**Kick-off: dual-station glue dispensing gantry**

Our dealers supply small electronics assemblers, who fix capacitors on circuit boards with silicone. They want one bench machine with two five-axis stations (three straight axes, turn and tilt). One operator reloads a station while the other works, often on a different board.

**Work**
- Boards of 35.6 x 75.6 mm on one station and 29.6 x 46.6 mm on the other, six to a load.
- The needle must touch a board's face anywhere in the load while leaning up to 45° in any direction.
- Stroke per station: 300 mm across, 350 mm front to back, 100 mm vertical. Speed: 500 mm/s level, 250 mm/s vertical.
- Payload: 10 kg on each table, and 5 kg on each vertical slide beyond the dispensing gear.
- The needle returns to within ±0.1 mm.
- Indoor use.

**Must fit**
- 300 ml cartridges: 49.5 mm outside, 46.5 mm bore, 215 mm long, M15 x 1.5 nozzle. Luer-lock needles.
- Shop air at 6 bar. One 230 V socket, 700 W.
- Bench space 1,250 mm wide and 750 mm deep, with a shelf 1,000 mm above the bench, moving parts included.
- At most 100 kg, the limit of the dealers' lift tables.

**Safety and service**
- Either emergency stop halts both stations. No head may sink when power fails. Electrics to EN 60204-1.
- Fuses and control terminals are reached from above with hand tools, without tipping the machine.

**Business**
- 120 machines a year. Dealers should pay no more than €9,000 each.
- We are a machine-building shop with light machining. Our mill travels 1,000 mm, no single tool may cost more than €4,000, and two fitters do all assembly.

**Design reasoning**

**What the two stations have to move**

A table with fixture weighs about 2.6 kg by estimate, so 12.6 kg with its load. At 3 m/s² that takes 12.6 x 3 = 38 N. A complete head with cartridge, wrist and valve comes to about 11.3 kg, or 16.3 kg with the extra 5 kg: 49 N at the same acceleration. The vertical slide lifts about 9.5 kg, and 9.5 x (9.81 + 2) = 112 N. Friction and the inertia of the drive come on top, so I allow 150 N. Dispensing itself adds almost nothing.

**A fixed bridge over two tables**

A bridge that travels over fixed tables would give both stations the same front-to-back motion, and they could not run different boards. So the bridge stands still, each station gets its own sliding table, and each head runs along the beam.

The heads could have strokes that never meet. Even with upright needles, two turning wrists sweep 224 mm between them, so the home positions would lie 2 x 300 + 224 = 824 mm apart. That makes a 986 mm beam, with no room for clamps on a 1,000 mm mill. I let the strokes overlap on shared rails instead. The homes are then 738 mm apart and the beam is 900 mm long. The controllers keep the heads 290 mm apart, and rubber-tipped fenders meet at 238 mm if that fails.

**A beam that carries both heads**

The beam is a 104 x 100 mm extrusion. Its front channel holds two size 15 rails, 44 mm apart; its rear channel holds motors and wiring. The two 4.5 mm flanges alone give I = 2 x 104 x 4.5 x 47.75² = 2.1 million mm⁴. With two heads of 160 N at their closest, the beam sags about 0.03 mm. Both channels are open, so twist is the softer direction and has to be measured.

Each end takes four M6 screws and two dowels through the inner wall of a 35 x 104 mm column. The columns are screwed and dowelled to the side rails of the base.

**Belts for level motion, a screw for the vertical**

A 10 mm lead screw would need 3,000 rpm for 500 mm/s, where a stepper has little torque left. A 20-tooth pulley of 3 mm pitch moves 60 mm a turn and needs 500 rpm. I rate each belt axis at 60 N: 60 N x 9.55 mm = 0.57 N m, about half the motor's 1.2 N m. That covers the 49 N of a head and leaves 11 N for friction and the drag chain.

The same belt on the vertical axis would need 93 N x 9.55 mm = 0.89 N m only to hold the load. A 12 mm ball screw of 10 mm lead needs about 0.27 N m for 150 N, at 1,500 rpm for 250 mm/s. A spring-applied brake of 0.5 N m on the motor holds over 300 N at the slide, against 93 N of weight. It acts through the belt between motor and screw.

**Turning and leaning the needle**

The turn shaft runs in two 6901 bearings, preloaded by a lock nut. Its stepper has a 5:1 gearbox and a 20:60 belt, 15:1 in all, so 360°/s takes 900 rpm. The belt's limit of 105 N on a 19.1 mm radius gives 2 N m at peak. The wrist's inertia is about 0.008 kg m², so the rated 1 N m is ample.

The tilt axis is a bought stepper with a 10:1 gearbox. The valve of about 0.55 kg needs well under 1 N m, and the unit is rated at 5. I choose it because its own bearings and 14 mm shaft carry the valve, which saves a second spindle. Most of it lies behind the turn axis, where its weight offsets that of the valve, 80.5 mm in front.

The needle tip is 114 mm below the tilt axis. At the bottom of the stroke it touches a board's face up to 52° of lean.

**Trays that lift out**

Six boards lie in a phenolic tray, which drops between four corner blocks with 0.2 mm of play a side. A pin off the centre lets a tray lie flat only on its own station and the right way round. The tray is loose: with friction of 0.2 it would slide at 2 m/s², so a table with a tray stays under 1.5 m/s².

**Cartridge under pressure**

At 6 bar the end force is 0.6 x π/4 x 46.5² = 1,020 N. A threaded aluminium tube with two caps takes it. The seal is an O-ring in the cartridge's own bore, so the top cap squeezes no seal and closes by hand.

**Making 120 a year**

Long parts are aluminium extrusions, sawn and then milled at their seats and cut-outs. Panels are laser cut and bent, which needs no dedicated tool. Bearing blocks and wrist parts are milled from plate, and shafts and the cartridge holder's caps are turned. Moulds would not pay back at this volume. Motors, rails, screws, valves, controllers and supplies are bought. Ten open-loop steppers in place of servos serve the price.

**Wiring and hoses**

Cables rise inside the columns, run along the beam's rear channel and reach each head by a drag chain. Its 40 mm inside width takes four 5 mm cables and three air tubes (4, 4 and 6 mm), 34 mm in all. The bend is 7.7 cable diameters. A spiral cord feeds the turn motor over the vertical stroke. The wrist's cable and hoses limit turning to ±180°.

**Assembly and service**

The floor tray gets its rails, feet and electrics first, then cross members, fascia and rear panel. Table modules, beam and heads are built aside as units and located by dowels. The left column goes on, then the beam, then the right column. The deck panels slide in last from the rear, and slide out again for service.

**Check against the brief**

- **Strokes, speeds and payloads:** strokes met; speeds and payloads met by calculation, but the vertical motor's torque at 1,500 rpm on 24 V is to be tested. The vertical slide has no free threads for the extra 5 kg, which needs a bracket of its own and threads in the slide plate. A head at its inner end leaves the other only 148 mm of stroke.
- **Independent stations:** met for upright needles with the same heading, since the innermost nests put the heads 330 mm apart. With opposite headings one head may have to wait. Beside a station that is switched off or has its door open, a head keeps to the outer 200 mm of its stroke, and the left one then reaches its inner column of boards only with the valve turned sideways.
- **Lean of 45°:** met in height, missed in reach. Leaning moves the tip 81 mm. With the tip toward the rear, the front 60 mm of the long boards' front row and nearly all of the short boards' front row are out of reach; with the tip to the left, the right-hand 14 mm of the long boards' load and 11 mm of the short boards'. A slanting lean toward the rear can lose a whole corner board. Each table must travel 65 mm further back, on a bed and base as much longer, and sit 20 mm further left, since both turn axes lie 27 mm left of their heads' middles. For the corners, a shorter wrist has to be worked out.
- **±0.1 mm:** to be tested. The turn gearbox's 10 arcmin becomes 3.3 after the belt, or 0.08 mm at an upright needle but 0.11 mm at one that leans 45°, so a turn must always end from the same side. Each arcminute in the tilt gearbox adds 0.033 mm, so three would use up the whole limit. Ten, as in the turn gearbox, make 0.33 mm, so a spring on the tilt shaft must take up the play. Without encoders, a lost step stays unseen until homing.
- **Boards, cartridge, needles and air:** met.
- **Space:** met without the enclosure, at 1,130 mm wide, 668 mm deep with a table fully back (733 mm with the longer travel), and 870 mm high (about 900 mm with the taller hood that the brake needs). The longer travel leaves the enclosure only 17 mm of depth.
- **Mass:** estimated at 80 kg without the enclosure, to be weighed.
- **700 W:** met. Each station draws about 9 A at 24 V, 432 W for both before supply losses.
- **Emergency stops:** met by design, since they are in series.
- **Sinking:** to be tested. The brake closes without current, but a head may drop a little before it does, and a broken vertical belt or a loose pulley would let it sink. The brake must sit on the ball screw, under a hood about 30 mm taller, and a buffer must feed the vertical driver until it grips.
- **EN 60204-1:** to be tested. The tables run unguarded, so the machine needs its own enclosure, with an interlocked door per station, a partition between the stations and a safe limit that keeps the other head out of the open half. The partition must slide away while both doors are shut, as the left head's hoses reach about 50 mm past the middle at its inner end. Size, weight and price are to be worked out.
- **Access:** met for the stations' fuses, controllers and output boards. The mains fuse sits in the inlet and is reached from behind: missed there. One driver per station has its plugs about 10 mm under a table bed's edge, and the stop relay's rear terminals lie 3 mm under a cross member. Both are reached at an angle: missed there too. The deck panels also need about 530 mm free behind the machine to come out. The mains fuse must move to the floor tray, driver and relay into the open, and the panels must lift out in halves, each screwed down and earthed: a 750 mm bench lacks that room.
- **Mill travel:** met; the longest milled part is 900 mm.
- **Price, tool cost and the two fitters' time:** not costed. Steppers, shared rails and untooled sheet parts serve the price.
- **Other trade-offs:** the left wrist must move 40 mm in from home before it turns, to clear its column. The beam's front cover is thin for its span and is no handhold.

**Unguarded tables, sinking heads**

None of these changes is in the model that follows. All of them hold up its release.

design.py (build123d, millimetres) builds the pieces and their assembly, and ends with product, the parts list, where each made piece names the folder of its shop programs. Part 1 of 5:

FILE: design.py
"""Dual-station glue dispensing gantry: two five-axis stations (X, Y, Z, turn, tilt) on one base and one bridge."""
import math
from functools import cache

from build123d import *


SIDES = (-1, 1)  # left and right station
UP, DOWN, LEFT, RIGHT, FRONT, REAR = (0, 0, 1), (0, 0, -1), (-1, 0, 0), (1, 0, 0), (0, -1, 0), (0, 1, 0)
CUT = Mode.SUBTRACT

# Screws and holes
PITCH = {3: 0.5, 4: 0.7, 5: 0.8, 6: 1, 8: 1, 9.73: 0.907}  # M8 is fine, for the home switches; 9.73 is G1/8
CLEAR = {3: 3.4, 4: 4.5, 5: 5.5, 6: 6.6}
COUNTERBORE = {3: 6.5, 4: 8, 5: 9.5}
KEY = {3: 2.5, 4: 3, 5: 4, 6: 5}
HEADS_OF = {"ISO4762": {3: (5.5, 3), 4: (7, 4), 5: (8.5, 5), 6: (10, 6)}, "ISO7380": {3: (5.7, 1.65), 4: (7.6, 2.2), 5: (9.5, 2.75)},
            "ISO10642": {3: (6.72, 1.86), 4: (8.96, 2.48), 5: (11.2, 3.1)}, "ISO7045": {3: (5.6, 2.4), 4: (8, 3.1)}}
G18 = 9.73
DOWEL_PRESS, DOWEL_SLIP = -0.02, 0.03  # reamed under and over
FRAME_DOWEL = (5, 12, 6.5)  # diameter, length and how deep it is pressed in
LEAD_IN = 0.5
SEAT_STOCK = 0.5  # on a profile's faces that are milled

# Base
HALF_W = 450
FOOT_H, FLOOR_T = 15, 4
FRAME_Z = FOOT_H + FLOOR_T
DECK_Z, DECK_T, DECK_SEAM_X = 130, 1.2, 25
LEDGE_Z = DECK_Z - DECK_T
SEAM_Y, REAR_Y, PANEL_T = 66, 588.5, 1.5
SIDE_W, LEDGE_W = 30, 3.5
INNER_X = HALF_W - SIDE_W
SIDE_RIBS_Z = (42, 92)
CHEEK_T, CHEEK_END_Y = 2, 90
CROSS_Y, CROSS_W, CROSS_Z = (135, 320, 495), 40, 100
CROSS_ENDS = [(-14, 106), (14, 106)]
FEET = [(s * 435, y) for s in SIDES for y in (100, 330, 455, 555)]
FLOOR_SIDE_SCREWS = [(s * 435, y) for s in SIDES for y in (250, 410)]
FLOOR_FRONT_SCREWS = [(x, 21) for x in (-400, -200, 0, 200, 400)]
DECK_FLANGE, DECK_SCREW_X, DECK_SCREW_Z, CLINCH_D = 18, (60, 130, 305, 395), 118.5, 5.4
FASCIA_FOOT = (27, 5.5)  # how far back and how thick: it stays 3 mm from the mains switches' tabs
NOSE_Z, NOSE_LOW_Z, RECESS, SLOPE, FASCIA_T = 90, 69, 12, 40, 2.5
SLOPE_RUN = (DECK_Z - NOSE_Z) / math.tan(math.radians(SLOPE))
FASCIA_ENDS = [(60, 124), (6.5, 75.5)]
CHEEK_SCREW_Y = 80
KNOB_Z = 111
KNOB_Y = (KNOB_Z - NOSE_Z) / math.tan(math.radians(SLOPE))
SLOPE_OUT = (0, -math.sin(math.radians(SLOPE)), math.cos(math.radians(SLOPE)))
BUTTON_X, STOP_X = (236, 286, 386), 336
ROCKER_X, SOCKET_X, LOW_ROW_Z = 367, 92, 36
ROCKER_CUT, SOCKET_CUT, SOCKET_SCREWS = (28.5, 22), (19.5, 11.5), 25  # D-sub size E
REAR_SCREW_X = 444.5
INLET_AT, INLET_CUT = (0, 75), (27.5, 32)  # IEC C14
FAN_AT, FAN_SCREWS, VENT_X = (110, 75), 50, -110
AIR_FILTER_AT, AIR_FILTER_SCREWS, AIR_FILTER_PORTS = (-335, 95), 30, 16

# Electrics on the floor tray, x for the right station
SUPPLY_AT, SUPPLY_SCREWS, SUPPLY_PLATE, SUPPLY_PLATE_SCREWS = (150, 235), (150, 50), (180, 140), (75, 127)
EAR_T = 4  # of the units' flanges and the supply's plate
CONTROLLER_AT, CONTROLLER_SCREWS = (345, 222), (90, 140)
DRIVER_X, DRIVER_Y, DRIVER_SCREWS = (70, 115, 160, 280, 325), 410, 112  # tilt, turn, Z, Y, X
RELAY_AT, RELAY_SCREWS, BASE_JUNCTION_AT = (85, 112), 58, (385, 400)
FUSES_AT, FUSES_SCREWS, FUSES_H = (26, 255), 74, 22
BOARD_AT, BOARD_SIZE, BOARD_SCREWS, BOARD_T, BOARD_LIFT = (345, 551), (80, 56), (70, 46), 1.6, 8  # under an outer deck panel
BOARD_PLUGS = ((-18, 14), 21)  # their columns, and their rows from the middle
FILTER_AT, FILTER_SCREWS = (0, 505), 62
EARTH_AT, EARTH_BAR, FASCIA_EARTH_AT, PANEL_EARTH_AT, LUG_T = (55, 550), (60, 8, 8), (50, 21), (58, 70), 0.8
SERRATED_T = 0.5  # of an earth point's washers

# Bridge
COLUMN_W, COLUMN_Y, COLUMN_TOP, CAP_T = 35, (452, 556), 586, 2
OUTER_X = HALF_W + COLUMN_W
COLUMN_WALL, COLUMN_OUTER_WALL = 4, 6
COLUMN_BOLTS = [(y, z) for y in (468, 540) for z in SIDE_RIBS_Z]
COLUMN_DOWELS = list(zip((488, 528), SIDE_RIBS_Z))  # they stand the column plumb
CAP_SCREWS = [(467.5, 455), (467.5, 481)]
CABLE_PORT = (512, 67, 28)  # y, z, diameter
BEAM_Z, BEAM_H, BEAM_WALL = 538, 100, 4.5
BEAM_TOP = BEAM_Z + BEAM_H / 2
BEAM_MOUTH, X_COVER_H, X_COVER_T = 86, 76, 3
BEAM_BOLTS = [(y, BEAM_Z + z) for y in (492, 546.5) for z in (-42, 42)]
BEAM_DOWELS = [(492, BEAM_Z + z) for z in (-33, 33)]
BEAM_WAY_Y, BEAM_WAYS_Z = 520, (501, 575)  # cable windows in the columns
X_COVER_SCREWS = [(s * 474, BEAM_Z + z) for s in SIDES for z in (-18, 18)]
BACK_COVER_SCREWS = [(x, BEAM_Z + z) for x in (-410, -140, 140, 410) for z in (-43.5, 43.5)]
BEAM_SLOT = (64, 38)

# Profile rails: width, height, waist, hole pitch, block top, block gap, block width, length, steel length, holes along, across, depth
RAILS = {12: (12, 8, 10, 25, 13, 3, 27, 34.7, 21.7, 15, 20, 3.5), 15: (15, 10, 12.6, 40, 16, 4, 32, 42.1, 26.7, 20, 25, 4)}
RAIL_SINK, BLOCK_SINK, ANCHOR_SINK, SHELF_SINK, TABLE_SINK, PLATE_T = 4.5, 5, 3.2, 4.2, 5.4, 8
SHOULDER = (2, 1.5)  # reference edge beside a rail

# Belt drive of X and Y: origin on the motor's face, x toward the idler, z along the shaft
NEMA23, NEMA23_SCREWS, NEMA23_PILOT, NEMA23_L = 56.4, 47.14, 38.1, 56
NEMA17, NEMA17_SCREWS, NEMA17_PILOT = 42.3, 31, 22
BELT_PITCH, BELT_W, BELT_Z, PULLEY_TEETH = 3, 15, 4.5, 20
PULLEY_R = PULLEY_TEETH * BELT_PITCH / (2 * math.pi)
BELT_LAND, BELT_BACK = 0.38, 0.8
MM_A_TURN = PULLEY_TEETH * BELT_PITCH
CHANNEL_FLOOR, PULLEY_WAY, IDLER_WAY = 4, 26, (31.5, 25)
ANCHOR_L, ANCHOR_BACK, ANCHOR_SCREWS, ANCHOR_TOP, CLAMP_T = 42, -5.8, 28, 20, 2
RAMP_ANGLE, RAMP_H, BELT_SQUEEZE = 30, 3.5, 0.15  # the wedge between anchor and clamp
IDLER_PLATE, PIN_D, PIN_SEAT_D = (30, 60, 6), 5, 6
TAKE_UP = (6, 2)  # a wheel slides in this far to pass the belt over its flange, and out to tension it
IDLER_TAPS = [(11, -21), (11, 21)]  # on a Y bed the idler's screws come from above
PULLEY_Z, PULLEY_L = 3, 18
BUFFER_D, BUFFER_H, BUFFER_THREAD = 10, 14, 10
SWITCH_BACK = 17  # from the anchor's middle at its stop

# Y modules, z from the deck
MODULE_X, MODULE_W, MODULE_H = 220, 118, 30
MODULE_Y = (SEAM_Y + CAP_T, 586)
BED_T, BED_SCREW_X, BED_FEET, DECK_PLAY = 6, 52.5, (31, 56.2), 0.3  # the deck panels slide in under the bed's edges
CAP_LOW, CAP_HIGH = (44, 9.5), (55, 26.3)
Y_RAIL_X, Y_RAIL_L, Y_RAIL_MID, Y_BLOCKS = 26, 490, 333, 80
Y_MOTOR, Y_CENTRES, Y_RANGE, SADDLE_AHEAD = 555, 468, (169, 519), 15  # the range of the table's middle, which lies behind the saddle's
BED_DOWEL_Y, LOCK_WASHER_T = 12, 1.8  # behind a cross member's middle; under the Y motor's screws, which end 0.8 under the rails
BED_DOWEL_FLOAT = (1, 1)  # a bed's dowels stand in two cross members, so the rear one goes into a slot
TABLE_Y = (279, 378)
SADDLE_L, SADDLE_W, SADDLE_LOW, SADDLE_ARCH = 110, 144, BED_T + RAILS[12][4], ANCHOR_TOP + CLAMP_T
TABLE_SIZE, TABLE_Z = (198, 150, 10), 38
TABLE_SCREWS, TABLE_GRID, FIXTURE_SCREWS, FIXTURE_DOWELS = (132, 80), 40, (80, 120), 100
FIXTURE = (178, 298, 10)
FIXTURE_Z = TABLE_Z + TABLE_SIZE[2]
TRAY, TRAY_PLAY, TRAY_HOLES = (156, 276, 10), 0.2, (139, 254)
TRAY_Z = FIXTURE_Z + FIXTURE[2]
POCKETS = ((36, 76, 70, 79), (30, 47, 64, 75))  # pocket width, length, finger slot, columns apart: left and right
POCKET_ROWS, POCKET_LEDGE = 86, 3
CORNER_L, CORNER_T, CORNER_R, CORNER_SCREW = 40, 6, 5, (25, 4.8)
KEY_Y, KEY_PIN, KEY_HOLE = (105, 120), (4, 14, 5), (7.5, 6)  # a tray lies flat only the right way round and on its own station: places, pin and its height, hole

# X axis
X_MOTOR, X_CENTRES, X_HOME, X_TRAVEL = 420, 402, 369, 300
X_MOTOR_Y, X_SEAT_Y, X_RAIL_Z, X_RAIL_L, X_BLOCKS = 498, 478, 22, 880, 86
WEB_Y = X_SEAT_Y - RAILS[15][4]
CARRIAGE_W, ARM_Z, LIP_Y, LIP_Z = 118, (38.75, 42.25), 446, 62
HEAD_SCREWS, HEAD_DOWEL_X = (66, 112), 48
FENDER_L, FENDER_PAD, FENDER_STUD = 50, 10, 8  # the fenders meet with the heads 238 apart; two tilt motors swing through 224
CHAIN_PITCH, CHAIN_H, CHAIN_W, CHAIN_Y, CHAIN_START = 25, 20, 46, 521.5, 45
CHAIN_TURNS = [0] * 18 + [36] * 5 + [0] * 4  # at the head of each link
CHAIN_RISE = 2 * CHAIN_PITCH * (math.sin(math.radians(36)) + math.sin(math.radians(72)))
CHAIN_TOP = BEAM_TOP + CHAIN_H + CHAIN_RISE
CHAIN_END_SCREWS = (4, 16)  # from an end bracket's free pin
CHAIN_END = CHAIN_START + CHAIN_PITCH * (CHAIN_TURNS.index(36) - CHAIN_TURNS[::-1].index(36) - 1)

# Head, x from the hood's middle
HOOD_W, HOOD_T, HOOD_R = 118, 1.2, 11.2
HOOD_Y, HOOD_Z, OVERHANG_Y, OVERHANG_Z = (335, 432), (476, 816), 560, 711
HOOD_SCREWS_Y, HOOD_SCREWS_Z = 426, (488, 560, 640, 722)
BACK_W, BACK_Y, BACK_Z, CHANNEL_W = HOOD_W - 2 * HOOD_T - 0.2, (412, HOOD_Y[1]), (477, 792), 52
CHANNEL_Y = BACK_Y[1] - CHANNEL_FLOOR
Z_RAIL_X, Z_RAIL_L, Z_RAIL_MID, Z_BLOCKS, Z_TRAVEL = 41, 200, 580, (176, 224), 100
SCREW_Y, SCREW_LEAD, NUT_PCD = 412, 10, 32
LOW_BLOCK_Z, TOP_BLOCK_Z, BEARING_LIP = (528, 540), (773, BACK_Z[1]), 3
LOW_BLOCK_SCREWS = [(-17, 534), (17, 534)]
TOP_BLOCK_SCREWS = [(x, y) for x in (-20, 20) for y in (402, 422)]
MOTOR_PLATE_T, MOTOR_PLATE_SCREWS = 6, [(x, 422) for x in (-49, -33, 33, 49)]
Z_CENTRES, Z_PULLEY_Z, Z_BELT_W = 82.5, 7, 9
Z_MOTOR_Y = SCREW_Y + Z_CENTRES
Z_STOP_X = (20, 12)  # lower and upper stop
BRACKET_W, BRACKET_NOSE, BRACKET_T, BRACKET_H, BRACKET_SCREWS = 100, 50, 3, 25, [(-42, 702), (42, 702)]
JUNCTION_Z, JUNCTION_SCREWS, HEAD_WAY = 640, 62, (Z_RAIL_X, 770)
TIE_T, TIE_EYE, TIE_BITE, BUNDLE_D, CORD_TIE_D = 1.2, 5, 0.3, 12.4, 6  # cable ties: strap, from loop to screw, how far it presses into a hose, and the loops
BUNDLE_TIES_Z, TUBE_TIE_Z = HOOD_SCREWS_Z[2::-2], HOOD_SCREWS_Z[3]  # under the hood's left screws

# Z slide and wrist, z from the wrist's top
WRIST_Z, WRIST_HIGHEST = (427, 419), 430  # at the lower stop the needle reaches a board at 52 degrees of tilt
SLIDE_W, SLIDE_Z = 111, (158, 242)
SLIDE_Y = (BACK_Y[0] - RAILS[12][4] - PLATE_T, BACK_Y[0] - RAILS[12][4])
SHELF_TOP, SHELF_Y = SLIDE_Z[1] + PLATE_T, 342
NUT_FLANGE_T = 10
R_X, R_Y, R_SHAFT_D, R_JOURNAL_D = -27, 375, 15, 12
HOUSING_W, HOUSING_Y, HOUSING_Z, R_BEARING = 46, 358, 170, (12, 24, 6)
HOUSING_SCREWS = [(R_X + x, z) for x in (-18.5, 18.5) for z in Z_BLOCKS]
SHELF_ON_HOUSING, SHELF_ON_PLATE = [(R_X - 15, 363), (R_X + 15, 363)], [(-41, 395), (41, 395)]
R_TEETH, R_BELT_PITCH, R_BELT_W, R_CENTRES, R_MOTOR_ANGLE, R_TAKE_UP = (60, 20), 2, 10, 58.6, -9, (4, 1)
R_MOTOR = (R_X + R_CENTRES * math.cos(math.radians(R_MOTOR_ANGLE)), R_Y + R_CENTRES * math.sin(math.radians(R_MOTOR_ANGLE)))
R_PULLEY_Z, HUB_L, R_SWITCH_Y, SHELF_WAY = SHELF_TOP + 1, 7.5, 349, (0, 349.5, 10)
R_VANE_Z, R_VANE, R_VANE_SEAT, SWITCH_GAP = R_PULLEY_Z + 21.5, (29, 8, 2), (8, 1), 1  # the vane's two radii and thickness; its seat and that seat's flat
R_TOP = R_VANE_Z + R_VANE[2] - 0.2
GUARD_X, GUARD_Y, GUARD_T, GUARD_LIFT, GUARD_POSTS, GUARD_TIE_X = (12, 56), (344, 397), 4, 25, [(51, 366), (26, 392)], 16
GUARD_TOP = SHELF_TOP + GUARD_LIFT + GUARD_T
WRIST_W, WRIST_Y, WRIST_T, WRIST_PLATE_T, WRIST_H = 60, (345, 395), 12, 10, 95
WRIST_SCREWS, WRIST_DOWELS, SPIGOT_L = 44, 20, 11.5
TILT_Z, TILT_SWITCH, TILT_SWITCH_SCREWS = -63, (8, 27), (9, 19)  # the switch's side and length; its screws from the sensing end
TILT_VANE, TILT_VANE_SCREWS = (20, 12, 4), [(9.5, -9.5), (9.5, 9.5)]  # two radii and thickness
TILT_SWITCH_Z = TILT_Z + TILT_VANE[0] + SWITCH_GAP
GEARBOX_Y, GEARBOX_L, TILT_SHAFT_D = WRIST_Y[0] + WRIST_PLATE_T, 72, 14

# Valve, z from the tilt axis
VALVE_W, VALVE_Y, VALVE_TOP, VALVE_WAIST, VALVE_LOW, NEEDLE_Z = 27, 294.5, 46, -15, -54, -114
VALVE_SCREWS, VALVE_SCREWS_Z, AIR_PORTS_Z, GLUE_PORT_Z = 16, -25, (39, 11), -40
CARRIER_Y, CARRIER_T, CARRIER_SET_SCREWS = VALVE_Y + VALVE_W / 2, 10, (326.5, 334.5)
CARRIER_W, CARRIER_LIP, CARRIER_RELIEF, VALVE_SEAT_W = 33, 4, 12, VALVE_W + 0.06  # the valve lies between two lips and stands on a ledge
HUB_END = WRIST_Y[0] - SWITCH_GAP - TILT_VANE[2]

# Cartridge holder
HOLDER_Y, TUBE_D, TUBE_BORE, TUBE_THREAD, TUBE_PITCH, TUBE_FLUTES = 290, 57, 50, 55, 1.5, 30
FLUTED_Z, RELIEF = (575, 752), 2.5  # both caps screw down to the flutes' ends
LOW_CAP_D, NECK_D, NECK_BORE, CLAMP_Z, LOW_CAP_FLOOR = 62, 48, 25, (536, 556), 559.5
SKIRT_BORE = TUBE_D + 0.6
TOP_CAP_D, TOP_CAP_Z, TOP_BOSS = 64, (745, 780), (30, 2)
CARTRIDGE_L, CARTRIDGE_BORE, NOZZLE_L = 215, 46.5, 16  # the 300 ml cartridge
CARTRIDGE_Z = (LOW_CAP_FLOOR, LOW_CAP_FLOOR + CARTRIDGE_L)
TUBE_Z = (CARTRIDGE_Z[0] + 0.5, CARTRIDGE_Z[1] - 0.5)
PLUG_FLANGE, PLUG_SPIGOT, PLUG_GROOVE, PLUG_RING_Z = (52, 2.5), (CARTRIDGE_BORE - 0.3, 10), (41.7, 4), CARTRIDGE_Z[1] - 5  # an O-ring 41 x 3 is squeezed by a fifth in the cartridge's bore
TOP_CAP_CEILING = CARTRIDGE_Z[1] + PLUG_FLANGE[1]
GASKET_D, GASKET_T = 22, 1.7  # round the nozzle, 2 mm sheet squeezed by 15%
CLAMP_W, CLAMP_FRONT, CLAMP_SCREWS, CLAMP_GAP, CLAMP_LOCK_X = 84, 256, 60, 1, -13
CLAMP_MID = sum(CLAMP_Z) / 2
BACKING, BACKING_Z = (92, 160, 4), 482
ADAPTER_D, ADAPTER_Z, NOZZLE_THREAD, CONE_THREAD = 24, (515, LOW_CAP_FLOOR - GASKET_T), 15, 12
CONE_D, CONE_Z, CONE_STUB = (14, 20), 491, 24

# Air boxes, x from the column's outer face
BOX_W, BOX_Y, BOX_Z, BOX_T = 78, (455, 555), (313, 513), 1.5
GAUGE_Z, SUCK_BACK_Z, REGULATOR_Z = 462, 411, 354
BOX_PORTS = [(59, 483), (59, 517), (19, 483), (19, 517)]
BOX_PLUGGED = (3, 0)  # the port that carries a blanking plug, left and right
BOX_POSTS, BOX_WAY = [(470, 323), (544, 476)], (524, 335, 18)
SOLENOID_AT, SOLENOID_SCREWS = (520, 415), 18


# Features

def seat(at, way):
    """A place whose z axis points the given way."""
    return Location(Plane(origin=at, z_dir=way))


def grid(dx, dy, x=0, y=0):
    return [(x + i * dx / 2, y + j * dy / 2) for i in (-1, 1) for j in (-1, 1)]


def both(half):
    return -half, half


def slab(x, y, z, mode=Mode.ADD):
    with Locations((sum(x) / 2, sum(y) / 2, sum(z) / 2)):
        Box(abs(x[1] - x[0]), abs(y[1] - y[0]), abs(z[1] - z[0]), mode=mode)


def rod(d, z, at=(0, 0), mode=Mode.ADD):
    with Locations((*at, sum(z) / 2)):
        Cylinder(d / 2, abs(z[1] - z[0]), mode=mode)


def boss(points, way, d, length):
    with Locations(*[seat(p, way) for p in points]):
        Cylinder(d / 2, length, align=(Align.CENTER, Align.CENTER, Align.MIN))


def hexagon(flats, z, mode=Mode.ADD):
    with BuildSketch(Plane.XY.offset(z[0])) as outline:
        RegularPolygon(flats / 2, 6, major_radius=False)
    extrude(outline.sketch, amount=z[1] - z[0], dir=UP, mode=mode)


def section(plane, outline, *voids):
    """A profile's section, as a sketch on that plane."""
    with BuildSketch(plane) as sketch:
        Polygon(*outline, align=None)
        for void in voids:
            Polygon(*void, align=None, mode=CUT)
    return sketch.sketch


def mirrored(half, axis=0):
    """A symmetric outline from its half."""
    return half + [(-u, v) if axis == 0 else (u, -v) for u, v in half[::-1] if (u, v)[axis] != 0]


def box_outline(u, v):
    return [(u[0], v[0]), (u[1], v[0]), (u[1], v[1]), (u[0], v[1])]


def turned(profile):
    """A solid of revolution about z from (diameter, z) corners."""
    with BuildPart() as part:
        revolve(section(Plane.XZ, [(d / 2, z) for d, z in profile]), Axis.Z)
    return part.part


def bored(points, face, steps):
    """Stepped holes under the points, on a face that looks the given way; steps: (diameter, depth) corners."""
    tool = turned([(0, 0), *[(d, -z) for d, z in steps], *([(0, -steps[-1][1])] if steps[-1][0] else [])])
    with Locations(*[seat(p, face) for p in points]):
        add(tool, mode=CUT)


def drilled(points, face, d, depth):
    bored(points, face, [(d, 0), (d, depth)])


def tapped(points, face, size, depth):
    """Blind thread over a core hole that goes three pitches deeper and ends in the drill's point."""
    core, end = round(size - PITCH[size], 1), depth + 3 * PITCH[size]
    bored(points, face, [(size, 0), (size, depth), (core, depth), (core, end), (0, end + 0.18 * core)])


def counterbored(points, face, size, sink, depth):
    bored(points, face, [(COUNTERBORE[size], 0), (COUNTERBORE[size], sink), (CLEAR[size], sink), (CLEAR[size], depth)])


def countersunk(points, face, size, depth):
    head = 2.24 * size
    bored(points, face, [(head, 0), (CLEAR[size], (head - CLEAR[size]) / 2), (CLEAR[size], depth)])


def reamed(points, face, d, depth, blind=False):
    end = [(d - 0.2, depth), (d - 0.2, depth + 1), (0, depth + 1 + 0.18 * d)] if blind else []
    bored(points, face, [(d + 2 * 0.3, 0), (d, 0.3), (d, depth), *end])


def window(plane, places, size, radius, depth):
    """Pockets with round corners, cut into the face on that plane."""
    with BuildSketch(plane) as outline:
        with Locations(*places):
            RectangleRounded(*size, radius)
    extrude(outline.sketch, amount=depth, dir=-plane.z_dir, mode=CUT)


def slots(plane, places, take_up, width, depth, rotation=0):
    """Slots that reach take_up[0] back from each place and take_up[1] on, along the angle of rotation."""
    back, on = take_up
    with BuildSketch(plane) as outline:
        with Locations(*[Pos(*p) * Rot(0, 0, rotation) * Pos((on - back) / 2, 0) for p in places]):
            SlotCenterToCenter(back + on, width)
    extrude(outline.sketch, amount=depth, dir=-plane.z_dir, mode=CUT)


def ramp(height):
    """The width of a wedge or lead-in of this height."""
    return height * math.tan(math.radians(RAMP_ANGLE))


def top_at(z):
    return Plane.XY.offset(z)


def front_at(y):
    return Plane.XZ.offset(-y)


def side_at(x):
    return Plane.YZ.offset(x)


def rail_holes(size, length):
    pitch = RAILS[size][3]
    count = int((length - 12) // pitch) + 1
    return [(k - (count - 1) / 2) * pitch for k in range(count)]


def block_holes(size, along, across):
    """The screw holes of the blocks that stand at these places along and across the rails."""
    return [p for a in along for b in across for p in grid(*RAILS[size][9:11], a, b)]


def belt_drive_holes(place, centres, stops, switch, wall, blind):
    """All that a belt drive needs in its bed or beam; stops: the ends of the anchor's travel."""
    at = lambda x, y, z=0: (place * Pos(x, y, z)).position
    back = at(0, 0, -1) - at(0, 0)
    bored([at(0, 0)], back, [(NEMA23_PILOT + 0.1, 0), (NEMA23_PILOT + 0.1, 2), (PULLEY_WAY, 2), (PULLEY_WAY, wall)])
    face = Plane(at(0, 0), x_dir=at(1, 0) - at(0, 0), z_dir=back)
    window(face, [(centres + (TAKE_UP[1] - TAKE_UP[0]) / 2, 0)], IDLER_WAY, 12, wall)
    motor = [at(*p) for p in grid(NEMA23_SCREWS, NEMA23_SCREWS)]
    if blind:
        tapped(motor, back, 5, 8.5)
        tapped([at(centres, y) for y in both(NEMA23_SCREWS / 2)], back, 4, 7.5)
    else:
        drilled(motor, back, 5, wall)
        slots(face, [(centres + x, y) for x, y in IDLER_TAPS], TAKE_UP, CLEAR[4], wall)
    countersunk([at(x, 0) for x in buffer_places(stops)], back, 4, CHANNEL_FLOOR)
    drilled([at(switch, 0)], back, 8, CHANNEL_FLOOR)


def buffer_places(stops):
    reach = (ANCHOR_L + BUFFER_D) / 2
    return stops[0] - reach, stops[1] + reach


# Places of the stations' parts
Y_STOPS = tuple(Y_MOTOR - y + SADDLE_AHEAD for y in Y_RANGE[::-1])
X_STOPS = (X_MOTOR - X_HOME, X_MOTOR - X_HOME + X_TRAVEL)
Y_SWITCH, X_SWITCH = Y_STOPS[1] - SWITCH_BACK, X_STOPS[0] + SWITCH_BACK
Y_DRIVE = Pos(0, Y_MOTOR, 0) * Rot(0, 0, -90)
MODULES = [Pos(s * MODULE_X, 0, DECK_Z) for s in SIDES]
TABLES = [m * Pos(0, y, 0) for m, y in zip(MODULES, TABLE_Y)]
SADDLES = [t * Pos(0, -SADDLE_AHEAD, 0) for t in TABLES]
X_DRIVES = [Location(Plane((s * X_MOTOR, X_MOTOR_Y, BEAM_Z), x_dir=(-s, 0, 0), z_dir=FRONT)) for s in SIDES]
HEADS = [Pos(s * X_HOME, 0, 0) for s in SIDES]
SLIDES = [h * Pos(0, 0, z) for h, z in zip(HEADS, WRIST_Z)]
WRISTS = [s * Pos(R_X, 0, 0) for s in SLIDES]
TILTS = [w * Pos(0, 0, TILT_Z) for w in WRISTS]
HOLDERS = [h * Pos(0, HOLDER_Y, 0) for h in HEADS]
Z_BUFFERS = list(zip(Z_STOP_X, (WRIST_HIGHEST - Z_TRAVEL + SLIDE_Z[1] - BUFFER_D / 2, WRIST_HIGHEST + SHELF_TOP + NUT_FLANGE_T + HEADS_OF["ISO4762"][4][1] + BUFFER_D / 2)))
Z_SWITCH = (-Z_STOP_X[0], WRIST_HIGHEST + SLIDE_Z[1] + PLATE_T / 2)
NUT_SCREWS = grid(NUT_PCD * math.sqrt(0.5), NUT_PCD * math.sqrt(0.5), 0, SCREW_Y)
DRIVER_HOLES = [(s * x, DRIVER_Y + y) for s in SIDES for x in DRIVER_X for y in both(DRIVER_SCREWS / 2)]
CONTROLLER_HOLES = [p for s in SIDES for p in grid(*CONTROLLER_SCREWS, s * CONTROLLER_AT[0], CONTROLLER_AT[1])]
RELAY_HOLES = [(s * RELAY_AT[0] + x, RELAY_AT[1]) for s in SIDES for x in both(RELAY_SCREWS / 2)]
FILTER_HOLES = [(FILTER_AT[0] + x, FILTER_AT[1]) for x in both(FILTER_SCREWS / 2)]
FUSE_HOLES = [(s * FUSES_AT[0], FUSES_AT[1] + y) for s in SIDES for y in both(FUSES_SCREWS / 2)]
JUNCTION_HOLES = [(s * BASE_JUNCTION_AT[0], BASE_JUNCTION_AT[1] + y) for s in SIDES for y in both(JUNCTION_SCREWS / 2)]
SUPPLY_PLATE_HOLES = grid(*SUPPLY_PLATE_SCREWS, -SUPPLY_PLATE_SCREWS[0] / 2)  # on the half that is not under the Y bed
SUPPLY_HOLES = [(s * (SUPPLY_AT[0] + x), SUPPLY_AT[1] + y) for s in SIDES for x, y in SUPPLY_PLATE_HOLES]
UNIT_HOLES = DRIVER_HOLES + CONTROLLER_HOLES + RELAY_HOLES + FUSE_HOLES + FILTER_HOLES + JUNCTION_HOLES + SUPPLY_HOLES
BOARD_HOLES = [p for s in SIDES for p in grid(*BOARD_SCREWS, s * BOARD_AT[0], BOARD_AT[1])]
CHEEK_HOLES = FASCIA_ENDS + [(CHEEK_SCREW_Y, z) for z in SIDE_RIBS_Z]
REAR_HOLES = [(s * REAR_SCREW_X, z) for s in SIDES for z in SIDE_RIBS_Z]
DECK_HOLES = [(s * x, DECK_SCREW_Z) for s in SIDES for x in DECK_SCREW_X]
DECK_EDGE = BED_FEET[1] + DECK_PLAY
BED_HOLES = [(x, y) for x in both(BED_SCREW_X) for y in CROSS_Y]
BED_DOWELS = [(BED_SCREW_X, y + BED_DOWEL_Y) for y in CROSS_Y[::2]]  # they set each Y axis square to the beam
CORNER_W = (FIXTURE[0] - TRAY[0]) / 2 - TRAY_PLAY
CORNER_HOLES = [(-CORNER_SCREW[0], -CORNER_SCREW[1]), (-CORNER_SCREW[1], -CORNER_SCREW[0])]
CORNERS = [Pos(i * FIXTURE[0] / 2, j * FIXTURE[1] / 2) * Rot(0, 0, a) for i, j, a in ((1, 1, 0), (-1, 1, 90), (-1, -1, 180), (1, -1, 270))]
SOLENOID_HOLES = [(SOLENOID_AT[0] + y, SOLENOID_AT[1]) for y in both(SOLENOID_SCREWS / 2)]
GUARD_TIE = (GUARD_TIE_X, SHELF_WAY[1] + CORD_TIE_D / 2 + TIE_EYE)


# Base

def make_floor_tray():
    with BuildPart() as tray:
        slab(both(HALF_W), (RECESS + FASCIA_T + 0.2, REAR_Y), (FOOT_H, FRAME_Z))
        on = lambda points: [(x, y, FRAME_Z) for x, y in points]
        drilled(on(FEET), UP, CLEAR[5], FLOOR_T)
        drilled(on(FLOOR_SIDE_SCREWS + FLOOR_FRONT_SCREWS + [EARTH_AT, FASCIA_EARTH_AT]), UP, CLEAR[4], FLOOR_T)
        drilled(on(UNIT_HOLES + BOARD_HOLES), UP, 3, FLOOR_T)
    return tray.part


def make_supply_plate():  # lets the supply, which is tapped underneath, be changed from above
    with BuildPart() as plate:
        with BuildSketch():
            RectangleRounded(*SUPPLY_PLATE, 4)
        extrude(amount=EAR_T)
        countersunk([(x, y, 0) for x, y in grid(*SUPPLY_SCREWS)], DOWN, 4, EAR_T)
        drilled([(x, y, EAR_T) for x, y in SUPPLY_PLATE_HOLES], UP, 4.2, EAR_T)
    return plate.part


def bent_strip(plane, outside, t, radius):
    """The section of a bent sheet whose outer face runs through these corners, bending to the left."""
    steps = [(Vector(*b) - Vector(*a)).normalized() for a, b in zip(outside, outside[1:])]
    lefts = [Vector(-s.Y, s.X) for s in steps]
    inside = [Vector(*p) + t * sum(lefts[max(k - 1, 0):k + 1], Vector()) for k, p in enumerate(outside)]
    with BuildSketch(plane) as strip:
        with BuildLine():
            FilletPolyline(*outside, radius=radius + t)
            FilletPolyline(*inside, radius=radius)
            Line(outside[0], inside[0])
            Line(outside[-1], inside[-1])
        make_face()
    return strip.sketch


def side_rail(side):
    x0, x1, slot = INNER_X, HALF_W, 436
    outline = [(x0, FRAME_Z), (x1, FRAME_Z), (x1, DECK_Z), (slot + 3.5, DECK_Z), (slot + 3.5, DECK_Z - 2.5), (slot + 6, DECK_Z - 2.5), (slot + 6, DECK_Z - 8), (slot - 6, DECK_Z - 8),
               (slot - 6, DECK_Z - 2.5), (slot - 3.5, DECK_Z - 2.5), (slot - 3.5, DECK_Z), (x0 + LEDGE_W + DECK_PLAY, DECK_Z), (x0 + LEDGE_W + DECK_PLAY, LEDGE_Z), (x0, LEDGE_Z)]
    ribs = [p for z in SIDE_RIBS_Z for p in ((x1 - 3, z - 6), (x1 - 11, z - 6), (x1 - 11, z + 6), (x1 - 3, z + 6))]
    void = [(x0 + 4, FRAME_Z + 8), (x1 - 3, FRAME_Z + 8), *ribs, (x1 - 3, DECK_Z - 12), (x0 + 4, DECK_Z - 12)]
    with BuildPart() as rail:
        extrude(section(front_at(SEAM_Y), outline, void), amount=REAR_Y - SEAM_Y, dir=REAR)
        bored([(x1, y + dy, z) for y in CROSS_Y for dy, z in CROSS_ENDS], RIGHT, [(10, 0), (10, 4), (CLEAR[5], 4), (CLEAR[5], SIDE_W)])
        drilled([(x1, y, z) for y, z in COLUMN_BOLTS], RIGHT, 6, 11)
        reamed([(x1, y, z) for y, z in COLUMN_DOWELS], RIGHT, FRAME_DOWEL[0] + DOWEL_PRESS, 11)
        drilled([(x1, CHEEK_SCREW_Y, z) for z in SIDE_RIBS_Z], RIGHT, 4, 11)
        drilled([(x1, *CABLE_PORT[:2])], RIGHT, CABLE_PORT[2], SIDE_W)
        drilled([(x, y, FRAME_Z) for x, y in FEET if x > 0], DOWN, 5, 8)
        drilled([(x, y, FRAME_Z) for x, y in FLOOR_SIDE_SCREWS if x > 0], DOWN, 4, 8)
        tapped([(REAR_SCREW_X, REAR_Y, z) for z in SIDE_RIBS_Z], REAR, 4, 10)
        if side < 0:
            mirror(about=Plane.YZ, mode=Mode.REPLACE)
    return rail.part


def make_side_rail_left():
    return side_rail(-1)


def make_side_rail_right():
    return side_rail(1)


SLEEVE_L, SLEEVE_BORE, SLEEVE_FLANGE = SIDE_W + COLUMN_WALL + 1, 25, (33, 2)
SLEEVE_D, SLEEVE_BARB_D, SLEEVE_NECK = CABLE_PORT[2] - 0.3, CABLE_PORT[2] + 0.7, 4.2  # its barb snaps behind the rail's inner wall


def make_cable_sleeve():  # guards the cables on their way through side rail and column
    d, t = SLEEVE_FLANGE
    return turned([(SLEEVE_BORE, t), (d, t), (d, 0), (SLEEVE_D, 0), (SLEEVE_D, -SLEEVE_NECK), (SLEEVE_BARB_D, -SLEEVE_NECK), (SLEEVE_BARB_D, -SLEEVE_NECK - 0.5), (SLEEVE_D, -SLEEVE_NECK - 3),
                   (SLEEVE_D, 0.5 - SLEEVE_L), (SLEEVE_D - 1, -SLEEVE_L), (SLEEVE_BORE, -SLEEVE_L)])


def make_cross_member():
    half = CROSS_W / 2
    void = mirrored([(0, CROSS_Z + 3), (9, CROSS_Z + 3), (9, CROSS_Z + 11), (half - 3, CROSS_Z + 11), (half - 3, LEDGE_Z - 7.5), (0, LEDGE_Z - 7.5)])
    with BuildPart() as member:
        extrude(section(side_at(-INNER_X), box_outline(both(half), (CROSS_Z, LEDGE_Z)), void), amount=2 * INNER_X, dir=RIGHT)
        drilled([(s * MODULE_X + x, 0, LEDGE_Z) for s in SIDES for x in both(BED_SCREW_X)], UP, 5, 7.5)
        reamed([(s * MODULE_X + BED_SCREW_X, BED_DOWEL_Y, LEDGE_Z) for s in SIDES], UP, FRAME_DOWEL[0] + DOWEL_PRESS, 7.5)
        for s in SIDES:
            tapped([(s * INNER_X, y, z) for y, z in CROSS_ENDS], (s, 0, 0), 5, 13.5)
    return member.part


FASCIA_FACE = [(SEAM_Y, DECK_Z), (SLOPE_RUN, DECK_Z), (0, NOSE_Z), (0, NOSE_LOW_Z), (RECESS, NOSE_LOW_Z), (RECESS, FOOT_H)]


def make_fascia():
    t, turn = FASCIA_T, math.tan(math.radians(SLOPE / 2))
    foot = [(RECESS + t, FOOT_H), (RECESS + t, FRAME_Z), (FASCIA_FOOT[0], FRAME_Z), (FASCIA_FOOT[0], FRAME_Z + FASCIA_FOOT[1]), (RECESS + t, FRAME_Z + FASCIA_FOOT[1])]
    nose = [(RECESS + t, NOSE_LOW_Z + t), (11, NOSE_LOW_Z + t), (11, 80), (t, 80), (t, NOSE_Z - t * math.tan(math.radians(45 - SLOPE / 2)))]
    head = [(SLOPE_RUN + t * turn, DECK_Z - t), (55, DECK_Z - t), (55, 119), (SEAM_Y, 119)]
    ledge = [(SEAM_Y, LEDGE_Z - 3), (SEAM_Y + LEDGE_W, LEDGE_Z - 3), (SEAM_Y + LEDGE_W, LEDGE_Z), (SEAM_Y, LEDGE_Z)]  # carries the deck's front edge
    with BuildPart() as fascia:
        extrude(section(side_at(-HALF_W), FASCIA_FACE + foot + nose + head + ledge), amount=2 * HALF_W, dir=RIGHT)
        for s in SIDES:
            slab((s * (INNER_X - 1), s * HALF_W), (SEAM_Y, SEAM_Y + LEDGE_W), (FRAME_Z, DECK_Z), CUT)
        fillet([e for e in fascia.edges().filter_by(Axis.X) if any(math.dist((e.center().Y, e.center().Z), p) < 0.01 for p in FASCIA_FACE[1:4])], 3)
        drilled([(s * x, KNOB_Y, KNOB_Z) for s in SIDES for x in BUTTON_X], SLOPE_OUT, 22.5, t)
        drilled([(s * STOP_X, KNOB_Y, KNOB_Z) for s in SIDES], SLOPE_OUT, 16.5, t)
        window(front_at(RECESS), [(s * ROCKER_X, LOW_ROW_Z) for s in SIDES], ROCKER_CUT, 1.6, t)
        window(front_at(RECESS), [(s * SOCKET_X, LOW_ROW_Z) for s in SIDES], SOCKET_CUT, 2.5, t)
        drilled([(s * SOCKET_X + x, RECESS, LOW_ROW_Z) for s in SIDES for x in both(SOCKET_SCREWS / 2)], FRONT, CLEAR[3], t)
        drilled([(x, y, FRAME_Z) for x, y in FLOOR_FRONT_SCREWS + [FASCIA_EARTH_AT]], DOWN, 4, FASCIA_FOOT[1])
        for s in SIDES:
            tapped([(s * HALF_W, y, z) for y, z in FASCIA_ENDS], (s, 0, 0), 4, 9.5)
    return fascia.part


NUT_PLATE = (38, 20, 4)


def make_socket_nut_plate():  # the socket's shell keeps it from turning
    length, width, t = NUT_PLATE
    with BuildPart() as plate:
        with BuildSketch():
            RectangleRounded(length, width, 3)
            RectangleRounded(*SOCKET_CUT, 2.5, mode=CUT)
        extrude(amount=t)
        drilled([(x, 0, t) for x in both(SOCKET_SCREWS / 2)], UP, 3, t)
    return plate.part


def make_cheek():
    with BuildPart() as cheek:
        extrude(section(Plane.YZ, [(CHEEK_END_Y, DECK_Z), *FASCIA_FACE[1:], (CHEEK_END_Y, FOOT_H)]), amount=CHEEK_T, dir=RIGHT)
        fillet(cheek.edges().filter_by(Axis.X), 3)
        drilled([(CHEEK_T, y, z) for y, z in CHEEK_HOLES], RIGHT, CLEAR[4], CHEEK_T)
    return cheek.part


def make_rear_panel():
    face = front_at(REAR_Y)
    with BuildPart() as panel:
        slab(both(HALF_W), (REAR_Y, REAR_Y + PANEL_T), (FOOT_H, DECK_Z))
        slab(both(INNER_X + LEDGE_W + DECK_PLAY), (REAR_Y, REAR_Y + PANEL_T), (LEDGE_Z - DECK_T, DECK_Z), CUT)
        drilled([(x, REAR_Y, z) for x, z in DECK_HOLES], FRONT, CLINCH_D, PANEL_T)
        filter_holes = [(AIR_FILTER_AT[0] + x, AIR_FILTER_AT[1]) for x in both(AIR_FILTER_SCREWS / 2)]
        drilled([(x, REAR_Y, z) for x, z in REAR_HOLES + grid(FAN_SCREWS, FAN_SCREWS, *FAN_AT) + filter_holes + [PANEL_EARTH_AT]], FRONT, CLEAR[4], PANEL_T)
        drilled([(AIR_FILTER_AT[0] + x, REAR_Y, AIR_FILTER_AT[1] - 18) for x in both(AIR_FILTER_PORTS / 2)], FRONT, 13, PANEL_T)
        window(face, [INLET_AT], INLET_CUT, 1, PANEL_T)
        window(face, [(x + 8 * k, FAN_AT[1]) for x in (FAN_AT[0], VENT_X) for k in range(-2, 3)], (4.5, 52), 2, PANEL_T)
    return panel.part


def deck_panel(x0, x1):
    """It slides out to the rear, and opens the electrics."""
    back = REAR_Y + PANEL_T + DECK_T
    with BuildPart() as deck:
        extrude(bent_strip(side_at(x0), [(back, DECK_Z - DECK_FLANGE), (back, DECK_Z), (SEAM_Y + DECK_PLAY, DECK_Z)], DECK_T, DECK_T), amount=x1 - x0, dir=RIGHT)
        drilled([(x, back, z) for x, z in DECK_HOLES if x0 < x < x1], REAR, CLEAR[4], DECK_T)
    return deck.part


def make_deck_left():
    return deck_panel(DECK_EDGE - MODULE_X, DECK_SEAM_X - DECK_PLAY / 2)


def make_deck_right():
    return deck_panel(DECK_SEAM_X + DECK_PLAY / 2, MODULE_X - DECK_EDGE)


def make_deck_outer():
    return deck_panel(MODULE_X + DECK_EDGE, INNER_X + LEDGE_W)


# Y modules and tables

def make_y_bed():
    half, seat_x = MODULE_W / 2, Y_RAIL_X + RAILS[12][0] / 2
    shoulder = [(seat_x, BED_T), (seat_x, BED_T + SHOULDER[1]), (seat_x + SHOULDER[0], BED_T + SHOULDER[1]), (seat_x + SHOULDER[0], BED_T)]
    foot = [(BED_FEET[0], 0), (BED_FEET[0], -DECK_T), (BED_FEET[1], -DECK_T), (BED_FEET[1], DECK_PLAY), (half, DECK_PLAY)]
    outline = mirrored([(0, 0), *foot, (half, 12), (half - 2, 12), (half - 2, BED_T), (48, BED_T), (48, 13.5), (40, 13.5), (40, BED_T), *shoulder[::-1], (15, BED_T), (15, CHANNEL_FLOOR), (0, CHANNEL_FLOOR)])
    with BuildPart() as bed:
        extrude(section(front_at(MODULE_Y[0]), outline), amount=MODULE_Y[1] - MODULE_Y[0], dir=REAR)
        belt_drive_holes(Y_DRIVE, Y_CENTRES, Y_STOPS, Y_SWITCH, BED_T, blind=False)
        drilled([(x, Y_RAIL_MID + y, BED_T) for x in both(Y_RAIL_X) for y in rail_holes(12, Y_RAIL_L)], UP, 3, BED_T)
        drilled([(x, y, BED_T) for x, y in BED_HOLES], UP, CLEAR[5], BED_T + DECK_T)
        reamed([(*BED_DOWELS[0], -DECK_T)], DOWN, FRAME_DOWEL[0] + DOWEL_SLIP, BED_T + DECK_T)
        slots(top_at(BED_T), BED_DOWELS[1:], BED_DOWEL_FLOAT, FRAME_DOWEL[0] + DOWEL_SLIP, BED_T + DECK_T, 90)
        for y, face in zip(MODULE_Y, (FRONT, REAR)):
            tapped([(x, y, CAP_LOW[1]) for x in both(CAP_LOW[0])], face, 4, 9.5)
    return bed.part


def make_y_cover():
    half, low = MODULE_W / 2, 22.5
    outline = mirrored([(0, MODULE_H - 2), (half - 8, MODULE_H - 2), (half - 8, low), (half, low), (half, MODULE_H), (0, MODULE_H)])
    with BuildPart() as cover:
        extrude(section(front_at(MODULE_Y[0]), outline), amount=MODULE_Y[1] - MODULE_Y[0], dir=REAR)
        fillet(cover.edges().filter_by(Axis.Y).group_by(Axis.Z)[-1], 2)
        for y, face in zip(MODULE_Y, (FRONT, REAR)):
            tapped([(x, y, CAP_HIGH[1]) for x in both(CAP_HIGH[0])], face, 3, 7)
    return cover.part


def make_y_end_cap():
    with BuildPart() as cap:
        slab(both(MODULE_W / 2), (0, CAP_T), (DECK_PLAY, MODULE_H))
        fillet(cap.edges().filter_by(Axis.Y).group_by(Axis.Z)[-1], 2)
        for (x, z), size in ((CAP_LOW, 4), (CAP_HIGH, 3)):
            drilled([(-x, 0, z), (x, 0, z)], FRONT, CLEAR[size], CAP_T)
    return cap.part


def make_y_saddle():
    half, top, riser = SADDLE_W / 2, SADDLE_LOW + PLATE_T, MODULE_W / 2 + 1.5
    outline = mirrored([(0, SADDLE_ARCH), (13, SADDLE_ARCH), (13, SADDLE_LOW), (41, SADDLE_LOW), (41, 14.3), (half, 14.3), (half, TABLE_Z), (riser, TABLE_Z), (riser, 21.7), (50, 21.7), (50, top), (0, top)])
    with BuildPart() as saddle:
        extrude(section(front_at(-SADDLE_L / 2), outline), amount=SADDLE_L, dir=REAR)
        counterbored([(x, y, top) for y, x in block_holes(12, both(Y_BLOCKS / 2), both(Y_RAIL_X))], UP, 3, BLOCK_SINK, PLATE_T)
        counterbored([(0, y, top) for y in both(ANCHOR_SCREWS / 2)], UP, 3, ANCHOR_SINK, PLATE_T)
        tapped([(x, y, TABLE_Z) for x, y in grid(*TABLE_SCREWS)], UP, 5, 9)
        reamed([(x, 0, TABLE_Z) for x in both(TABLE_SCREWS[0] / 2)], UP, 4 + DOWEL_PRESS, 7, blind=True)
    return saddle.part


ANCHOR_GROOVES = [s * (k + 0.5) * BELT_PITCH for s in SIDES for k in range(7)]
ANCHOR_FACE, GROOVE_W, GROOVE_DEPTH = PULLEY_R - BELT_LAND, 1.7, 1.2  # HTD 3M teeth, 1.8 at the root, are pressed in
WEDGE = [(ANCHOR_BACK, ANCHOR_TOP - RAMP_H), (ANCHOR_BACK + ramp(RAMP_H), ANCHOR_TOP)]
JAW_FACE, JAW_LEAD_IN, CLAMP_Y = PULLEY_R + BELT_BACK - BELT_SQUEEZE, 1.5, (-7, 12.8)
SPACER_W = 12


def make_belt_anchor():  # its two screws draw it up the clamp's ramp, which drives it against the belt
    with BuildPart() as anchor:
        extrude(section(side_at(-ANCHOR_L / 2), [(ANCHOR_BACK, BELT_Z), (ANCHOR_FACE, BELT_Z), (ANCHOR_FACE, ANCHOR_TOP), *WEDGE[::-1]]), amount=ANCHOR_L, dir=RIGHT)
        for x in ANCHOR_GROOVES:
            slab((x - GROOVE_W / 2, x + GROOVE_W / 2), (ANCHOR_FACE - GROOVE_DEPTH, ANCHOR_FACE), (BELT_Z, ANCHOR_TOP), CUT)
        tapped([(x, 0, ANCHOR_TOP) for x in both(ANCHOR_SCREWS / 2)], UP, 3, 7.5)
    return anchor.part

def make_belt_clamp():  # its jaw bears on the belt's back
    jaw = [(JAW_FACE, ANCHOR_TOP), (JAW_FACE, BELT_Z + JAW_LEAD_IN), (JAW_FACE + ramp(JAW_LEAD_IN), BELT_Z), (CLAMP_Y[1], BELT_Z)]
    outline = [*WEDGE, *jaw, (CLAMP_Y[1], SADDLE_ARCH), (CLAMP_Y[0], SADDLE_ARCH), (CLAMP_Y[0], WEDGE[0][1])]
    with BuildPart() as clamp:
        extrude(section(side_at(-ANCHOR_L / 2), outline), amount=ANCHOR_L, dir=RIGHT)
        drilled([(x, 0, SADDLE_ARCH) for x in both(ANCHOR_SCREWS / 2)], UP, CLEAR[3], CLAMP_T)
    return clamp.part


def make_anchor_spacer():
    top = X_MOTOR_Y - WEB_Y
    with BuildPart() as spacer:
        slab(both(ANCHOR_L / 2), both(SPACER_W / 2), (SADDLE_ARCH, top))
        drilled([(x, 0, top) for x in both(ANCHOR_SCREWS / 2)], UP, CLEAR[3], top - SADDLE_ARCH)
    return spacer.part


def make_idler_plate():
    length, width, t = IDLER_PLATE
    with BuildPart() as plate:
        with BuildSketch():
            RectangleRounded(length, width, 3)
        extrude(amount=-t)
        slots(top_at(0), [(0, y) for y in both(NEMA23_SCREWS / 2)], TAKE_UP[::-1], CLEAR[4], t)
        reamed([(0, 0, 0)], UP, PIN_SEAT_D, t)
        drilled([(x, y, 0) for x, y in IDLER_TAPS], UP, 4, t)
    return plate.part


PIN_TOP, PIN_COLLAR_D, CLIP_Z, CLIP_GROOVE = PULLEY_Z + PULLEY_L + 2.25, 8, PULLEY_Z + PULLEY_L + 0.05, (4, 0.75)  # groove for DIN 6799 4


def make_idler_pin():
    low, seat_d, journal, groove = 0.5 - IDLER_PLATE[2], PIN_SEAT_D + 0.04, PIN_D - 0.01, CLIP_Z
    return turned([(0, low), (seat_d - 1, low), (seat_d, low + 0.5), (seat_d, 0), (PIN_COLLAR_D, 0), (PIN_COLLAR_D, PULLEY_Z), (journal, PULLEY_Z), (journal, groove), (CLIP_GROOVE[0], groove),
                   (CLIP_GROOVE[0], groove + CLIP_GROOVE[1]), (journal, groove + CLIP_GROOVE[1]), (journal, PIN_TOP - 0.4), (journal - 0.8, PIN_TOP), (0, PIN_TOP)])


def make_table():
    width, length, t = TABLE_SIZE
    with BuildPart() as table:
        with BuildSketch():
            RectangleRounded(width, length, 8)
        extrude(amount=t)
        counterbored([(x, y, t) for x, y in grid(*TABLE_SCREWS, 0, -SADDLE_AHEAD)], UP, 5, TABLE_SINK, t)
        drilled([(i * TABLE_GRID, (j + 0.5) * TABLE_GRID, t) for i in (-1, 0, 1) for j in range(-2, 2)], UP, 5, t)
        reamed([(x, -SADDLE_AHEAD, t) for x in both(TABLE_SCREWS[0] / 2)], UP, 4 + DOWEL_SLIP, t)
        reamed([(x, 0, t) for x in both(FIXTURE_DOWELS / 2)], UP, 6 + DOWEL_PRESS, t)
    return table.part


def make_fixture_base():
    width, length, t = FIXTURE
    with BuildPart() as base:
        with BuildSketch() as outline:
            RectangleRounded(width, length, 5)
            with Locations(*[Pos(0, s * length / 2) * Rot(0, 0, 90 + s * 90) for s in SIDES]):  # grips for lifting the tray
                Polygon((-33, -1), (33, -1), (22, 16), (-22, 16), align=None, mode=CUT)
            with Locations(*[Pos(s * width / 2, 0) * Rot(0, 0, s * 90) for s in SIDES]):
                Polygon((-44, -1), (44, -1), (34, 20), (-34, 20), align=None, mode=CUT)
            fillet([v for v in outline.vertices() if abs(v.X) < 40 or abs(v.Y) < 50], 8)
        extrude(amount=t)
        counterbored([(x, y, t) for x, y in grid(*FIXTURE_SCREWS)], UP, 5, TABLE_SINK, t)
        reamed([(x, 0, t) for x in both(FIXTURE_DOWELS / 2)], UP, 6 + DOWEL_SLIP, t)
        reamed([(0, y, t) for y in KEY_Y], UP, KEY_PIN[0] + DOWEL_PRESS, t)
        drilled([(c * Pos(x, y, t)).position for c in CORNERS for x, y in CORNER_HOLES], UP, 3, t)
    return base.part


def make_corner_block():
    w, n = CORNER_W, CORNER_L
    with BuildPart() as block:
        with BuildSketch() as outline:
            Polygon((0, 0), (-n, 0), (-n, -w), (-w, -w), (-w, -n), (0, -n), align=None)
            fillet([v for v in outline.vertices() if abs(v.X - v.Y) < 0.01], CORNER_R)
            fillet([v for v in outline.vertices() if min(v.X, v.Y) < 0.01 - n], 3)
        extrude(amount=CORNER_T)
        with BuildSketch(top_at(CORNER_T - RAMP_H)):  # a lead-in for the tray
            with Locations((-w - n, -w - n)):
                RectangleRounded(2 * n, 2 * n, CORNER_R)
        extrude(amount=RAMP_H, taper=-RAMP_ANGLE, mode=CUT)
        countersunk([(x, y, CORNER_T) for x, y in CORNER_HOLES], UP, 3, CORNER_T)
    return block.part


def pocket_places(station):
    return [(x, k * POCKET_ROWS) for x in both(POCKETS[station][3] / 2) for k in (-1, 0, 1)]


def tray_pockets(station):
    """Places, size, corner radius and depth of each kind of pocket."""
    w, n, fingers, _ = POCKETS[station]
    places = pocket_places(station)
    return {"seats of the boards": (places, (w, n), 3, POCKET_LEDGE), "finger slots": (places, (fingers, 20), 4, 6), "room for the leads": (places, (w - 4, n - 8), 3, 8),
            "wire notches": ([(x + dx, y + n / 2) for x, y in places for dx in both(w / 2 - 9)], (8, 10), 3, 1.5)}


def tray(station):
    width, length, t = TRAY
    with BuildPart() as plate:
        with BuildSketch():
            RectangleRounded(width, length, 8)
        extrude(amount=t)
        for pocket in tray_pockets(station).values():
            window(top_at(t), *pocket)
        drilled([(x, y, t) for x, y in grid(*TRAY_HOLES)], UP, 5.5, t)
        bored([(0, KEY_Y[station], 0)], DOWN, [(KEY_HOLE[0], 0), KEY_HOLE, (0, KEY_HOLE[1] + 0.18 * KEY_HOLE[0])])
    return plate.part


def make_tray_left():
    return tray(0)


def make_tray_right():
    return tray(1)


# Bridge

def column(side):
    x0, x1, (y0, y1) = HALF_W, OUTER_X, COLUMN_Y
    grooves = [p for y in (y1 - 12, y0 + 12) for p in ((x0, y + 1), (x0 + 1, y + 1), (x0 + 1, y - 1), (x0, y - 1))]
    cells = [box_outline((x0 + COLUMN_WALL, x1 - COLUMN_OUTER_WALL), y) for y in ((y0 + 6, 478), (484, y1 - 3))]
    with BuildPart() as post:
        extrude(section(top_at(FOOT_H), [(x0, y0), (x1, y0), (x1, y1), (x0, y1), *grooves], *cells), amount=COLUMN_TOP - FOOT_H, dir=UP)
        bored([(x1, y, z) for y, z in COLUMN_BOLTS + BEAM_BOLTS], RIGHT, [(11, 0), (11, 7), (CLEAR[6], 7), (CLEAR[6], COLUMN_W)])
        reamed([(x0, y, z) for y, z in COLUMN_DOWELS + BEAM_DOWELS], LEFT, FRAME_DOWEL[0] + DOWEL_SLIP, COLUMN_WALL)
        drilled([(x0, *CABLE_PORT[:2])], LEFT, CABLE_PORT[2], COLUMN_WALL)
        window(side_at(x0 + COLUMN_WALL), [(BEAM_WAY_Y, z) for z in BEAM_WAYS_Z], (34, 15), 4, COLUMN_WALL)
        window(side_at(x1), [(BEAM_WAY_Y, BEAM_WAYS_Z[1])], (34, 15), 4, COLUMN_OUTER_WALL)
        drilled([(x1, *BOX_WAY[:2])], RIGHT, BOX_WAY[2], COLUMN_OUTER_WALL)
        drilled([(x1, y, z) for y, z in BOX_POSTS], RIGHT, 4, COLUMN_OUTER_WALL)
        drilled([(x1, y, z) for y, z in SOLENOID_HOLES], RIGHT, 3, COLUMN_OUTER_WALL)
        drilled([(x, y0, z) for x, z in X_COVER_SCREWS if x > 0], FRONT, 4, 6)
        tapped([(x, y, COLUMN_TOP) for x, y in CAP_SCREWS], UP, 3, 7)
        if side < 0:
            mirror(about=Plane.YZ, mode=Mode.REPLACE)
    return post.part


def make_column_left():
    return column(-1)


def make_column_right():
    return column(1)


def make_column_cap():
    with BuildPart() as cap:
        slab(both(COLUMN_W / 2), COLUMN_Y, (0, CAP_T))
        fillet(cap.edges().filter_by(Axis.Z), 1)
        drilled([(0, y, CAP_T) for _, y in CAP_SCREWS], UP, CLEAR[3], CAP_T)
    return cap.part


def make_beam():
    (y0, y1), h, wall = COLUMN_Y, BEAM_H / 2, X_MOTOR_Y - CHANNEL_FLOOR
    inside, rib = h - BEAM_WALL, (X_RAIL_Z - RAILS[15][0] / 2, X_RAIL_Z + RAILS[15][0] / 2)
    front = [(wall, 0), (wall, rib[0]), (X_SEAT_Y, rib[0]), (X_SEAT_Y, rib[1]), (X_SEAT_Y - SHOULDER[1], rib[1]), (X_SEAT_Y - SHOULDER[1], rib[1] + SHOULDER[0]), (486, rib[1] + SHOULDER[0]),
             (486, inside), (y0 + 3, inside), (y0 + 3, BEAM_MOUTH / 2), (y0, BEAM_MOUTH / 2)]
    rear = [(y1, 36.5), (541, 36.5), (541, inside), (X_MOTOR_Y, inside), (X_MOTOR_Y, 0)]
    outline = [(y, BEAM_Z + z) for y, z in mirrored(front + [(y0, h), (y1, h)] + rear, axis=1)]
    pin, pin_depth = FRAME_DOWEL[0] + DOWEL_PRESS, FRAME_DOWEL[2] + 1.5
    with BuildPart() as beam:
        extrude(section(side_at(-HALF_W), outline), amount=2 * HALF_W, dir=RIGHT)
        for place in X_DRIVES:
            belt_drive_holes(place, X_CENTRES, X_STOPS, X_SWITCH, CHANNEL_FLOOR, blind=True)
        tapped([(x, X_SEAT_Y, BEAM_Z + z) for z in both(X_RAIL_Z) for x in rail_holes(15, X_RAIL_L)], FRONT, 3, 7.5)
        tapped([(x, y1, z) for x, z in BACK_COVER_SCREWS], REAR, 4, 8)
        window(top_at(BEAM_TOP), [(0, CHAIN_Y)], BEAM_SLOT, 6, BEAM_WALL)
        drilled([(s * (CHAIN_START + x), CHAIN_Y, BEAM_TOP) for s in SIDES for x in CHAIN_END_SCREWS], UP, 3, BEAM_WALL)
        for s in SIDES:
            tapped([(s * HALF_W, y, z) for y, z in BEAM_BOLTS], (s, 0, 0), 6, 13.5)
            bored([(s * HALF_W, y, z) for y, z in BEAM_DOWELS], (s, 0, 0), [(pin + 0.6, 0), (pin, 0.3), (pin, pin_depth), (0, pin_depth + 0.18 * pin)])
    return beam.part
